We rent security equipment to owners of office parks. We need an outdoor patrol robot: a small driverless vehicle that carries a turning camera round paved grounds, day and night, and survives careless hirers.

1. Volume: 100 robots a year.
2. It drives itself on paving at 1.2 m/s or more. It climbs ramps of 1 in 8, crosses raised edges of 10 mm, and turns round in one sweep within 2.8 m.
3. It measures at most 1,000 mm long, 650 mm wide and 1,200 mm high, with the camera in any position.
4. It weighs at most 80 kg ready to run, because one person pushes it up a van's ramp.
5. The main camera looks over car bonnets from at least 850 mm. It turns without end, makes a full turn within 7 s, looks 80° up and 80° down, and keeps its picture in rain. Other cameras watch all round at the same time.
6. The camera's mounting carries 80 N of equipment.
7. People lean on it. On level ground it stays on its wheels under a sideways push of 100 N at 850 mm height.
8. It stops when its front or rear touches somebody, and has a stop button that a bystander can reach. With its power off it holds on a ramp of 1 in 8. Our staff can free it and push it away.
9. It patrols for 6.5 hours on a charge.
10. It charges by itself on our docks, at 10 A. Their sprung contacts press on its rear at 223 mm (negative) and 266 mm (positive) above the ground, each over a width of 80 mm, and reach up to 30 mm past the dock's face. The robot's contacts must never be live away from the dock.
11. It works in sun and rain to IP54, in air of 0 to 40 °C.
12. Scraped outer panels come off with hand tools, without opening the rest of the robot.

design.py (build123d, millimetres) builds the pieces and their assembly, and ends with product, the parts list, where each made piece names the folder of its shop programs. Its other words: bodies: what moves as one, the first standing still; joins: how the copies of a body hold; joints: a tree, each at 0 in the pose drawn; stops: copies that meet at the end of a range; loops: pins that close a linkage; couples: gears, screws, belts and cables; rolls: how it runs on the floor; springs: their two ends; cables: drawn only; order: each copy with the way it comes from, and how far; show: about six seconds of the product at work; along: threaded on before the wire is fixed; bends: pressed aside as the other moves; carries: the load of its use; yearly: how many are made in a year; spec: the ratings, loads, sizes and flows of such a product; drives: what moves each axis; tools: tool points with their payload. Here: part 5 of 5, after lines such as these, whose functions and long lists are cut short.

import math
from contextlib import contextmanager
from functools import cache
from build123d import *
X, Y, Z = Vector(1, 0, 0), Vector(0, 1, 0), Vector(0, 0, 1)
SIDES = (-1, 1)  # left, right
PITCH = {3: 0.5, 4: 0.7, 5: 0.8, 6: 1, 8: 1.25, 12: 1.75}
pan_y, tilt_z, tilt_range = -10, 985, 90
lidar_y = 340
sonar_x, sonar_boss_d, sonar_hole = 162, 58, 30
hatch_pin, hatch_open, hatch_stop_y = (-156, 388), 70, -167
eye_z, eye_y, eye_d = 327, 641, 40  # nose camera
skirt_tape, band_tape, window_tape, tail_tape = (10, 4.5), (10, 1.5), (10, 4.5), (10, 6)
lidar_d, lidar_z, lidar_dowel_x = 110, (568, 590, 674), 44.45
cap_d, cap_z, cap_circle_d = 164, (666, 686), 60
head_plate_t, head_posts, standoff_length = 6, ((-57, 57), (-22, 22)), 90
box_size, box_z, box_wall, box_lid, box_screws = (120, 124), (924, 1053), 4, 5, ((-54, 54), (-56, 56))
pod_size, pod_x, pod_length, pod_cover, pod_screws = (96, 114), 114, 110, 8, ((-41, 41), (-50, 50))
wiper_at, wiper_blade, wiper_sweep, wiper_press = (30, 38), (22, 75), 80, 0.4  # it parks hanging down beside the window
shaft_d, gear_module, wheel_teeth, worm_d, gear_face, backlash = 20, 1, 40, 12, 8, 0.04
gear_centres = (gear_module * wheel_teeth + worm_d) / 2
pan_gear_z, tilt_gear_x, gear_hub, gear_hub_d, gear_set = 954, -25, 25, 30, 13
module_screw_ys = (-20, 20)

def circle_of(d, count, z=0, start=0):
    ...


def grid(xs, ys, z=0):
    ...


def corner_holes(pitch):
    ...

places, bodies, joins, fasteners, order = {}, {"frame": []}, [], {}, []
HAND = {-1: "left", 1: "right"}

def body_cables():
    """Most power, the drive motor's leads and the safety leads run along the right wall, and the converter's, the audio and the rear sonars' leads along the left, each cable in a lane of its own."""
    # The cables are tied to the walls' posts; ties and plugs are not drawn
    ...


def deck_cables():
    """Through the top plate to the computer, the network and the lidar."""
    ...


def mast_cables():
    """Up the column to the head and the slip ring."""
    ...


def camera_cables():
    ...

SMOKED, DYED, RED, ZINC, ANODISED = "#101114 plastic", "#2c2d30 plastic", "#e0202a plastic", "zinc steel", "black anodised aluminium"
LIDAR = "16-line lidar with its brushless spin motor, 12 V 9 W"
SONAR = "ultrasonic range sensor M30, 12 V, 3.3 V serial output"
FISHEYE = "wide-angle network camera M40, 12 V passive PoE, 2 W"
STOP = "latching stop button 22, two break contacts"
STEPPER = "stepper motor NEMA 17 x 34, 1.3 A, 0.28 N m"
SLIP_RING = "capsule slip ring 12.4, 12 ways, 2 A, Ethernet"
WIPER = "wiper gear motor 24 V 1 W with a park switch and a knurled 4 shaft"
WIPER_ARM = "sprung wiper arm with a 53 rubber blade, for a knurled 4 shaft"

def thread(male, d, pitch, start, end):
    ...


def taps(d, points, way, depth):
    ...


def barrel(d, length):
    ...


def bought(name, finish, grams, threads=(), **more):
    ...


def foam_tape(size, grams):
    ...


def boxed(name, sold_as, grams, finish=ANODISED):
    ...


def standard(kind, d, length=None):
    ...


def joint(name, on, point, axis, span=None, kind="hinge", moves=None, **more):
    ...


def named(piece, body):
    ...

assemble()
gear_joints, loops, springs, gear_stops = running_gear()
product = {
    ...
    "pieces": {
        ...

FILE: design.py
        "Kingpin bush": bought("flanged sintered bronze bush 12 x 16 x 14", "bronze", 13, material="sintered bronze"),
        "Bearing 6203 outer ring": {"bought": "BEARING 6203"},
        "Bearing 6203 inner ring": {"bought": "BEARING 6203"},
        "Bearing 6804 outer ring": {"bought": "BEARING 6804"},
        "Bearing 6804 inner ring": {"bought": "BEARING 6804"},
        "Bearing 685 outer ring": {"bought": "BEARING 685"},
        "Bearing 685 inner ring": {"bought": "BEARING 685"},
        "Lip seal": bought("radial shaft seal 24 x 35 x 7", "black rubber", 8, material="rubber NBR"),
        "Pan seal": bought("radial shaft seal 75 x 90 x 8", "black rubber", 25, material="rubber NBR"),
        "Tilt seal": bought("radial shaft seal 24 x 32 x 4", "black rubber", 3, material="rubber NBR"),
        "Base O-ring": {"bought": "ORING 48x2.5"},
        "Slotted nut": bought("bearing lock nut KM4, M20x1", "steel", 19, [thread(False, shaft_d, 1, (0, 0, 0), (0, 0, 6))]),
        "Washer M12": {"bought": "ISO7089 M12"},
        "Washer M5": bought("thick washer DIN 7349 5.3 x 15 x 2", "stainless steel", 2.4),
        "Skirt seal left": foam_tape(skirt_tape, 3),
        "Skirt seal right": foam_tape(skirt_tape, 3),
        "Band seal left": foam_tape(band_tape, 1),
        "Band seal right": foam_tape(band_tape, 1),
        "Window seal": foam_tape(window_tape, 3),
        "Tail seal": foam_tape(tail_tape, 5),
        "Collar seal": bought("EPDM foam ring 123 x 139 x 2.5", "black rubber", 1.5, material="foam"),
        "Deck plug": bought("domed nylon plug 6, head 11", "black plastic", 0.3),
        "Button seal": bought("flat sealing ring 23 x 40 x 2", "black rubber", 2, material="rubber EPDM"),
        "Washer M3": {"bought": "ISO7089 M3"},

        "Washer M4": {"bought": "ISO7089 M4", "finish": "stainless steel"},
        "Contact sleeve": bought("nickel-plated brass spacer 7 x 4.3 x 12", "nickel", 2.4),
        "Cable gland": bought("cable gland M22x1.5 with a multi-hole insert", "black plastic", 12, barrel(22, 9)),
        "Column grommet": bought("rubber grommet for a 24 hole", "black rubber", 2, material="rubber EPDM"),
        "Edge trim": bought("rubber edge trim for 2 mm sheet", "black rubber", 4, material="rubber EPDM"),
        "Cable bush": bought("nylon cable bush for a 9 hole", "black plastic", 0.2),
        "Safety edge": bought("pressure-sensitive safety edge 28 x 25, 8k2", "#2b2b2c rubber", 295, material="rubber EPDM"),
        "Clinch nut M4": {"bought": "CLINCH M4"},
        "Clinch nut M5": {"bought": "CLINCH M5"},
        "Standoff M3x8": {"bought": "STANDOFF M3x8"},
        "Hex standoff": bought("aluminium hex standoff M4 x 90, male and female", "aluminium", 10, [thread(True, 4, PITCH[4], (0, 0, 0), (0, 0, -6)), *taps(4, [(0, 0, standoff_length)], -Z, 10)]),
        "Insert M4": {"bought": "INSERT M4x8"},
        "Insert M5": {"bought": "INSERT M5x8"},
        "Dowel 4x10": {"bought": "ISO2338 4x10"},
        "Dowel 3x16": {"bought": "ISO2338 3x16"},
        "Magnet": {"bought": "MAGNET 6x3"},
        "Spacer 6x8": bought("aluminium spacer 6 x 3.2 x 8", "aluminium", 0.5),
        "Spacer 6x9": bought("aluminium spacer 6 x 3.2 x 9", "aluminium", 0.5),
        "Grommet": bought("rubber grommet for a 22 hole", "black rubber", 2, material="rubber EPDM"),
        "Rubber mount": bought("anti-vibration mount 15 x 12, M4 both ends", "black rubber", 6, taps(4, [(0, 0, 0)], Z, 5) + taps(4, [(0, 0, 12)], -Z, 5)),
        "Battery": bought("LiFePO4 battery 25.6 V 40 Ah with protection board, thermistor, 40 A fuse and carrying strap", "#27405e paint", 11000),
        "Top foam": bought("self-adhesive EPDM foam pad 26 x 154 x 10", "black rubber", 6, material="foam"),
        "Side foam": bought("self-adhesive EPDM foam pad 100 x 80 x 4", "black rubber", 5, material="foam"),
        "Drive driver": boxed("Drive driver", "brushless motor driver 24 V 20 A, 40 A peak, CAN, with safe torque off and an encoder output", 330),
        "Steering driver": boxed("Steering driver", "servo driver 24 V 5 A, 10 A peak, CAN, with safe torque off", 170),
        "Converter": boxed("Converter", "DC-DC converter 24 V to 12 V 10 A", 280),
        "Safety relay": boxed("Safety relay", "safety controller 24 V for a two-channel stop button, reset, two 8k2 edges and an encoder, with three safe outputs", 260, "yellow plastic"),
        "Amplifier": boxed("Amplifier", "audio amplifier 12 V 2 x 10 W", 60),
        "Contactor": boxed("Contactor", "DC contactor 50 A, coil 24 V, with precharge and a mirror contact", 210, DYED),
        "Computer": boxed("Computer", "fanless navigation computer 12 V 25 W with inertial unit", 900),
        "Network switch": boxed("Network switch", "Ethernet switch, 10 ports, 12 V 3 W, with passive PoE", 200),
        "Router": boxed("Router", "mobile and wireless router 12 V 5 W", 220),
        "Fan": bought("fan 60 x 20, 12 V 1.5 W, IP55", DYED, 55, taps(4, corner_holes((50, 50)), Z, 8)),
        "Air filter": bought("washable filter foam 56 x 29, 45 pores an inch", "#1c1c1e rubber", 2, material="foam"),
        "Loudspeaker": bought("weatherproof loudspeaker 60, 8 ohm 10 W", DYED, 140, taps(4, corner_holes((50, 50)), Z, 8)),
        "Antenna": bought("flat adhesive antenna 50 x 50", "#26282b plastic", 20),
        "Sonar": bought(SONAR, "#23262a plastic", 35, barrel(sonar_hole, 24)),
        "Sonar face": bought(SONAR, "white plastic", 3),
        "Nose camera": bought(FISHEYE, "chrome", 110, barrel(eye_d, 40)),
        "Nose lens": bought(FISHEYE, "#1d3438 plastic", 25),
        "Stop button": bought(STOP, "chrome", 45, barrel(22, 14)),
        "Stop knob": bought(STOP, DYED, 12),
        "Main switch": bought("rotary battery switch 32 V 50 A", "red plastic", 50, barrel(22, 14)),
        "Reset button": bought("sealed push button M16, one make contact", "blue plastic", 12, barrel(16, 14)),
        "Release button": bought("sealed push button M16, two changeover contacts, 2 A", "yellow plastic", 14, barrel(16, 14)),
        "Charging socket": bought("charging socket GX20, 2 poles, 15 A", "nickel", 25, barrel(20, 14)),
        "Network socket": bought("sealed RJ45 panel socket M20", DYED, 15, barrel(20, 14)),
        "Ring nut M16": bought("ring nut M16x1.5", "nickel", 4, [thread(False, 16, 1.5, (0, 0, 0), (0, 0, 5))]),
        "Ring nut M20": bought("ring nut M20x1.5", "nickel", 6, [thread(False, 20, 1.5, (0, 0, 0), (0, 0, 5))]),
        "Ring nut M22": bought("ring nut M22x1.5", "nickel", 7, [thread(False, 22, 1.5, (0, 0, 0), (0, 0, 5))]),
        "Ring nut M30": bought("ring nut M30x1.5", "nickel", 10, [thread(False, 30, 1.5, (0, 0, 0), (0, 0, 5))]),
        "Ring nut M40": bought("ring nut M40x1.5", "nickel", 13, [thread(False, 40, 1.5, (0, 0, 0), (0, 0, 5))]),
        "Lidar base": bought(LIDAR, "aluminium", 420, [thread(False, 6.35, 1.27, (0, 0, 0), (0, 0, 9))]),
        "Lidar hood": bought(LIDAR, SMOKED, 170, taps(3, circle_of(cap_circle_d, 3, lidar_z[2] - lidar_z[1], 90), -Z, 6)),
        "Lidar rotor": bought(LIDAR, ANODISED, 280),
        "Lidar screw": bought("socket cap screw 1/4-20 UNC x 1/2", "stainless steel", 6, [thread(True, 6.35, 1.27, (0, 0, 0), (0, 0, -12.7))]),
        "Head camera": bought("network camera module 5 MP, 2.8 mm lens, with microphone, 12 V passive PoE, 1.5 W", DYED, 30),
        "Head window": bought("cover glass 30 x 22 x 1.5", SMOKED, 2, material="glass"),
        "Lens hood": bought("self-adhesive black foam ring 14 x 24 x 12", "black rubber", 0.2, material="foam"),
        "Microphone membrane": bought("self-adhesive waterproof acoustic membrane 9", "#3a3b3e plastic", 0.02),
        "Stepper": bought(STEPPER, "black paint", 170, taps(3, corner_holes((31, 31)), -Z, 4.5)),
        "Stepper rotor": bought(STEPPER, "steel", 55),
        "Slip ring": bought(SLIP_RING, DYED, 8),
        "Slip ring rotor": bought(SLIP_RING, "brass", 3),
        "Home switch": bought("Hall switch 3 to 24 V, open collector, 10 mT, in a housing with two screw holes", "orange plastic", 4),
        "Home magnet": {"bought": "MAGNET 4x2"},
        "Zoom camera": bought("low-light zoom block camera 20x, 12 V 5 W", DYED, 290, taps(4, grid([0], module_screw_ys, box_wall - pod_size[1] / 2), Z, 9)),
        "Fill lamp": bought("LED fill lamp module with driver, 12 V 6 W", "aluminium", 200, taps(4, grid([0], module_screw_ys, box_wall - pod_size[1] / 2), Z, 9)),
        "Camera glass": bought("coated window glass 56 x 3", "#1b1d2b plastic", 18, material="glass"),
        "Lamp glass": bought("frosted window glass 56 x 3", "#d9dbd6 plastic", 18, material="glass"),
        "Wiper drive": bought(WIPER, DYED, 25),
        "Wiper shaft": bought(WIPER, "stainless steel", 2),
        "Wiper arm": bought(WIPER_ARM, "stainless steel", 4),
        "Wiper blade": bought(WIPER_ARM, "black rubber", 0.4, material="rubber EPDM"),
        **{name: standard(*size) for name, size in fasteners.items()},
    },
    "bodies": bodies,
    "joins": joins,
    "joints": [*gear_joints,
               joint("pan", "frame", (0, pan_y, box_z[0]), Z),  # endless, on its slip ring
               joint("pan worm", "pan", (gear_centres, pan_y, pan_gear_z), Y),
               joint("tilt", "pan", (0, pan_y, tilt_z), X, (-tilt_range, tilt_range)),
               joint("tilt worm", "pan", (tilt_gear_x, pan_y, tilt_z + gear_centres), Y),
               joint("wiper", "tilt", (pod_x + wiper_at[0], pan_y + pod_length / 2, tilt_z + wiper_at[1]), Y, (0, wiper_sweep)),
               joint("lidar rotor", "frame", (0, lidar_y, lidar_z[1]), Z),
               joint("hatch", "frame", (0, *hatch_pin), -X, (0, hatch_open), holds_by="hand")],
    "loops": loops,
    "springs": springs,
    "stops": [*gear_stops, *[{"joint": "hatch", "at": angle, "between": ["Hatch-1", "Service box-1"]} for angle in (0, hatch_open)]],
    "bends": [["Wiper blade-1", "Camera glass-1"], ["Wiper blade-1", "Camera front-1"]],
    "couples": [{"follows": "pan worm", "drive": "pan", "ratio": wheel_teeth, "between": ["Worm-1", "Worm wheel-1"]},
                {"follows": "tilt worm", "drive": "tilt", "ratio": wheel_teeth, "between": ["Worm-2", "Worm wheel-2"]}],
    "drives": [*[{"joint": f"rear {HAND[s]} wheel", "by": ["Gear case-1", named("Side gear", f"rear {HAND[s]} wheel")], "rated": 12, "peak": 20, "speed": 780, "brake": True,
                  "with": f"rear {HAND[-s]} wheel"} for s in SIDES],
               {"joint": "steering", "by": ["Steering servo-1", "Servo shaft-1"], "rated": 12, "peak": 25, "speed": 60},
               {"joint": "pan", "by": ["Stepper-1", "Stepper rotor-1"], "rated": 2, "peak": 2.8, "speed": 60},
               {"joint": "tilt", "by": ["Stepper-2", "Stepper rotor-2"], "rated": 2, "peak": 2.8, "speed": 40},
               {"joint": "wiper", "by": ["Wiper drive-1", "Wiper shaft-1"], "rated": 0.05, "peak": 0.1, "speed": 120},
               {"joint": "lidar rotor", "by": ["Lidar base-1", "Lidar rotor-1"], "rated": 0.01, "peak": 0.03, "speed": 3600}],
    "rolls": {"along": [0, 1, 0], "wheels": [[wheel, named("Tyre", wheel)] for wheel in (f"{end} {HAND[s]} wheel" for end in ("rear", "front") for s in SIDES)]},
    "tools": [{"on": "Camera front-1", "at": [pod_x, pan_y + pod_length / 2 + pod_cover, tilt_z], "payload_kg": 0}],  # the zoom camera's window; the robot carries only its sensors
    "carries": [{"on": ["Head plate-1"], "newtons": 80}],
    # Rails: 25.6 V, 40 A fused in the battery, through the main switch to the contactor and the power board.
    #   Charging, 10 A: socket and strips each reach the battery through an ideal diode and a 15 A fuse, ahead of the main switch, so they are never live from it.
    #     The control board senses both, and does not drive while the plug is in.
    #   25.6 V switched, 40 A peak: contactor to drive driver and steering driver, and through a 2 A fuse and the slip ring to the pan, tilt and wiper motors.
    #   25.6 V fused on the power board: converter 7.5 A, safety relay and brake 2 A.
    #   12 V, 10 A: converter to control board, and from its fuses to computer, network, lidar, amplifier, sonars, lamps, fans and mast. 5 V and 3.3 V, 0.15 A: on the boards.
    # Stop: the button or either edge makes the safety relay open the contactor, both drivers' safe torque off and the brake's coil; it watches the contactor's mirror contact.
    #   After the button it waits for the reset button behind the hatch. After an edge the control board may ask to back off: that edge is then muted
    #   while the encoder shows 0.2 m/s or less away from it. The brake's lead runs through the release button, which frees the robot to be pushed while it is held.
    #   Lidar and sonars slow the robot to 0.15 m/s within 1 m of anything, from which it stops within an edge's depth; it reverses at 0.5 m/s at most.
    # Drive motor (8 mm cable, 3 x 2.5 mm2) and its encoder: drive driver. Steering servo (6 mm): steering driver. Steering encoder: control board.
    # Drivers, battery, computer and pan-tilt board: CAN. Computer, router, lidar, zoom camera, network socket, and with their 12 V the nose and head cameras: Ethernet switch.
    # Pan and tilt steppers (1.3 A), home switches, wiper (H-bridge and park switch), zoom camera and fill lamp: pan-tilt board, fed through the slip ring.
    # Sonars, fans, side lights, tail lamp and warning lamps (0.8 A, only flashing): control board. Loudspeakers: amplifier. Antennas: router.
    "cables": [*body_cables(), *deck_cables(), *mast_cables(), *camera_cables()],
    "order": order,
    "show": [{"move": {"roll": 500, "lidar rotor": 720}, "seconds": 1.5},
             {"move": {"steering": 28, "pan": 60, "tilt": 25, "lidar rotor": 1260}, "seconds": 1.2},
             {"light": True, "seconds": 0.4},
             {"move": {"wiper": wiper_sweep}, "seconds": 0.7},
             {"move": {"wiper": 0}, "seconds": 0.7},
             {"move": {"steering": -28, "pan": -125, "tilt": -30, "lidar rotor": 2160}, "seconds": 2},
             {"move": {"steering": 0, "pan": 0, "tilt": 0, "lidar rotor": 2700}, "seconds": 1.2},
             {"move": {"roll": 0, "lidar rotor": 3240}, "seconds": 1.2}],
    "spec": {"size": [575, 880, 1053], "grams": 65000,
             "volts": 25.6, "watts": 140, "run_hours": 6.5,
             "ip": 54},  # deck, glazing, tail, tray and camera are sealed, head and mast lapped; the fans' filtered air keeps the body above the outside's pressure, and leaves downward
}
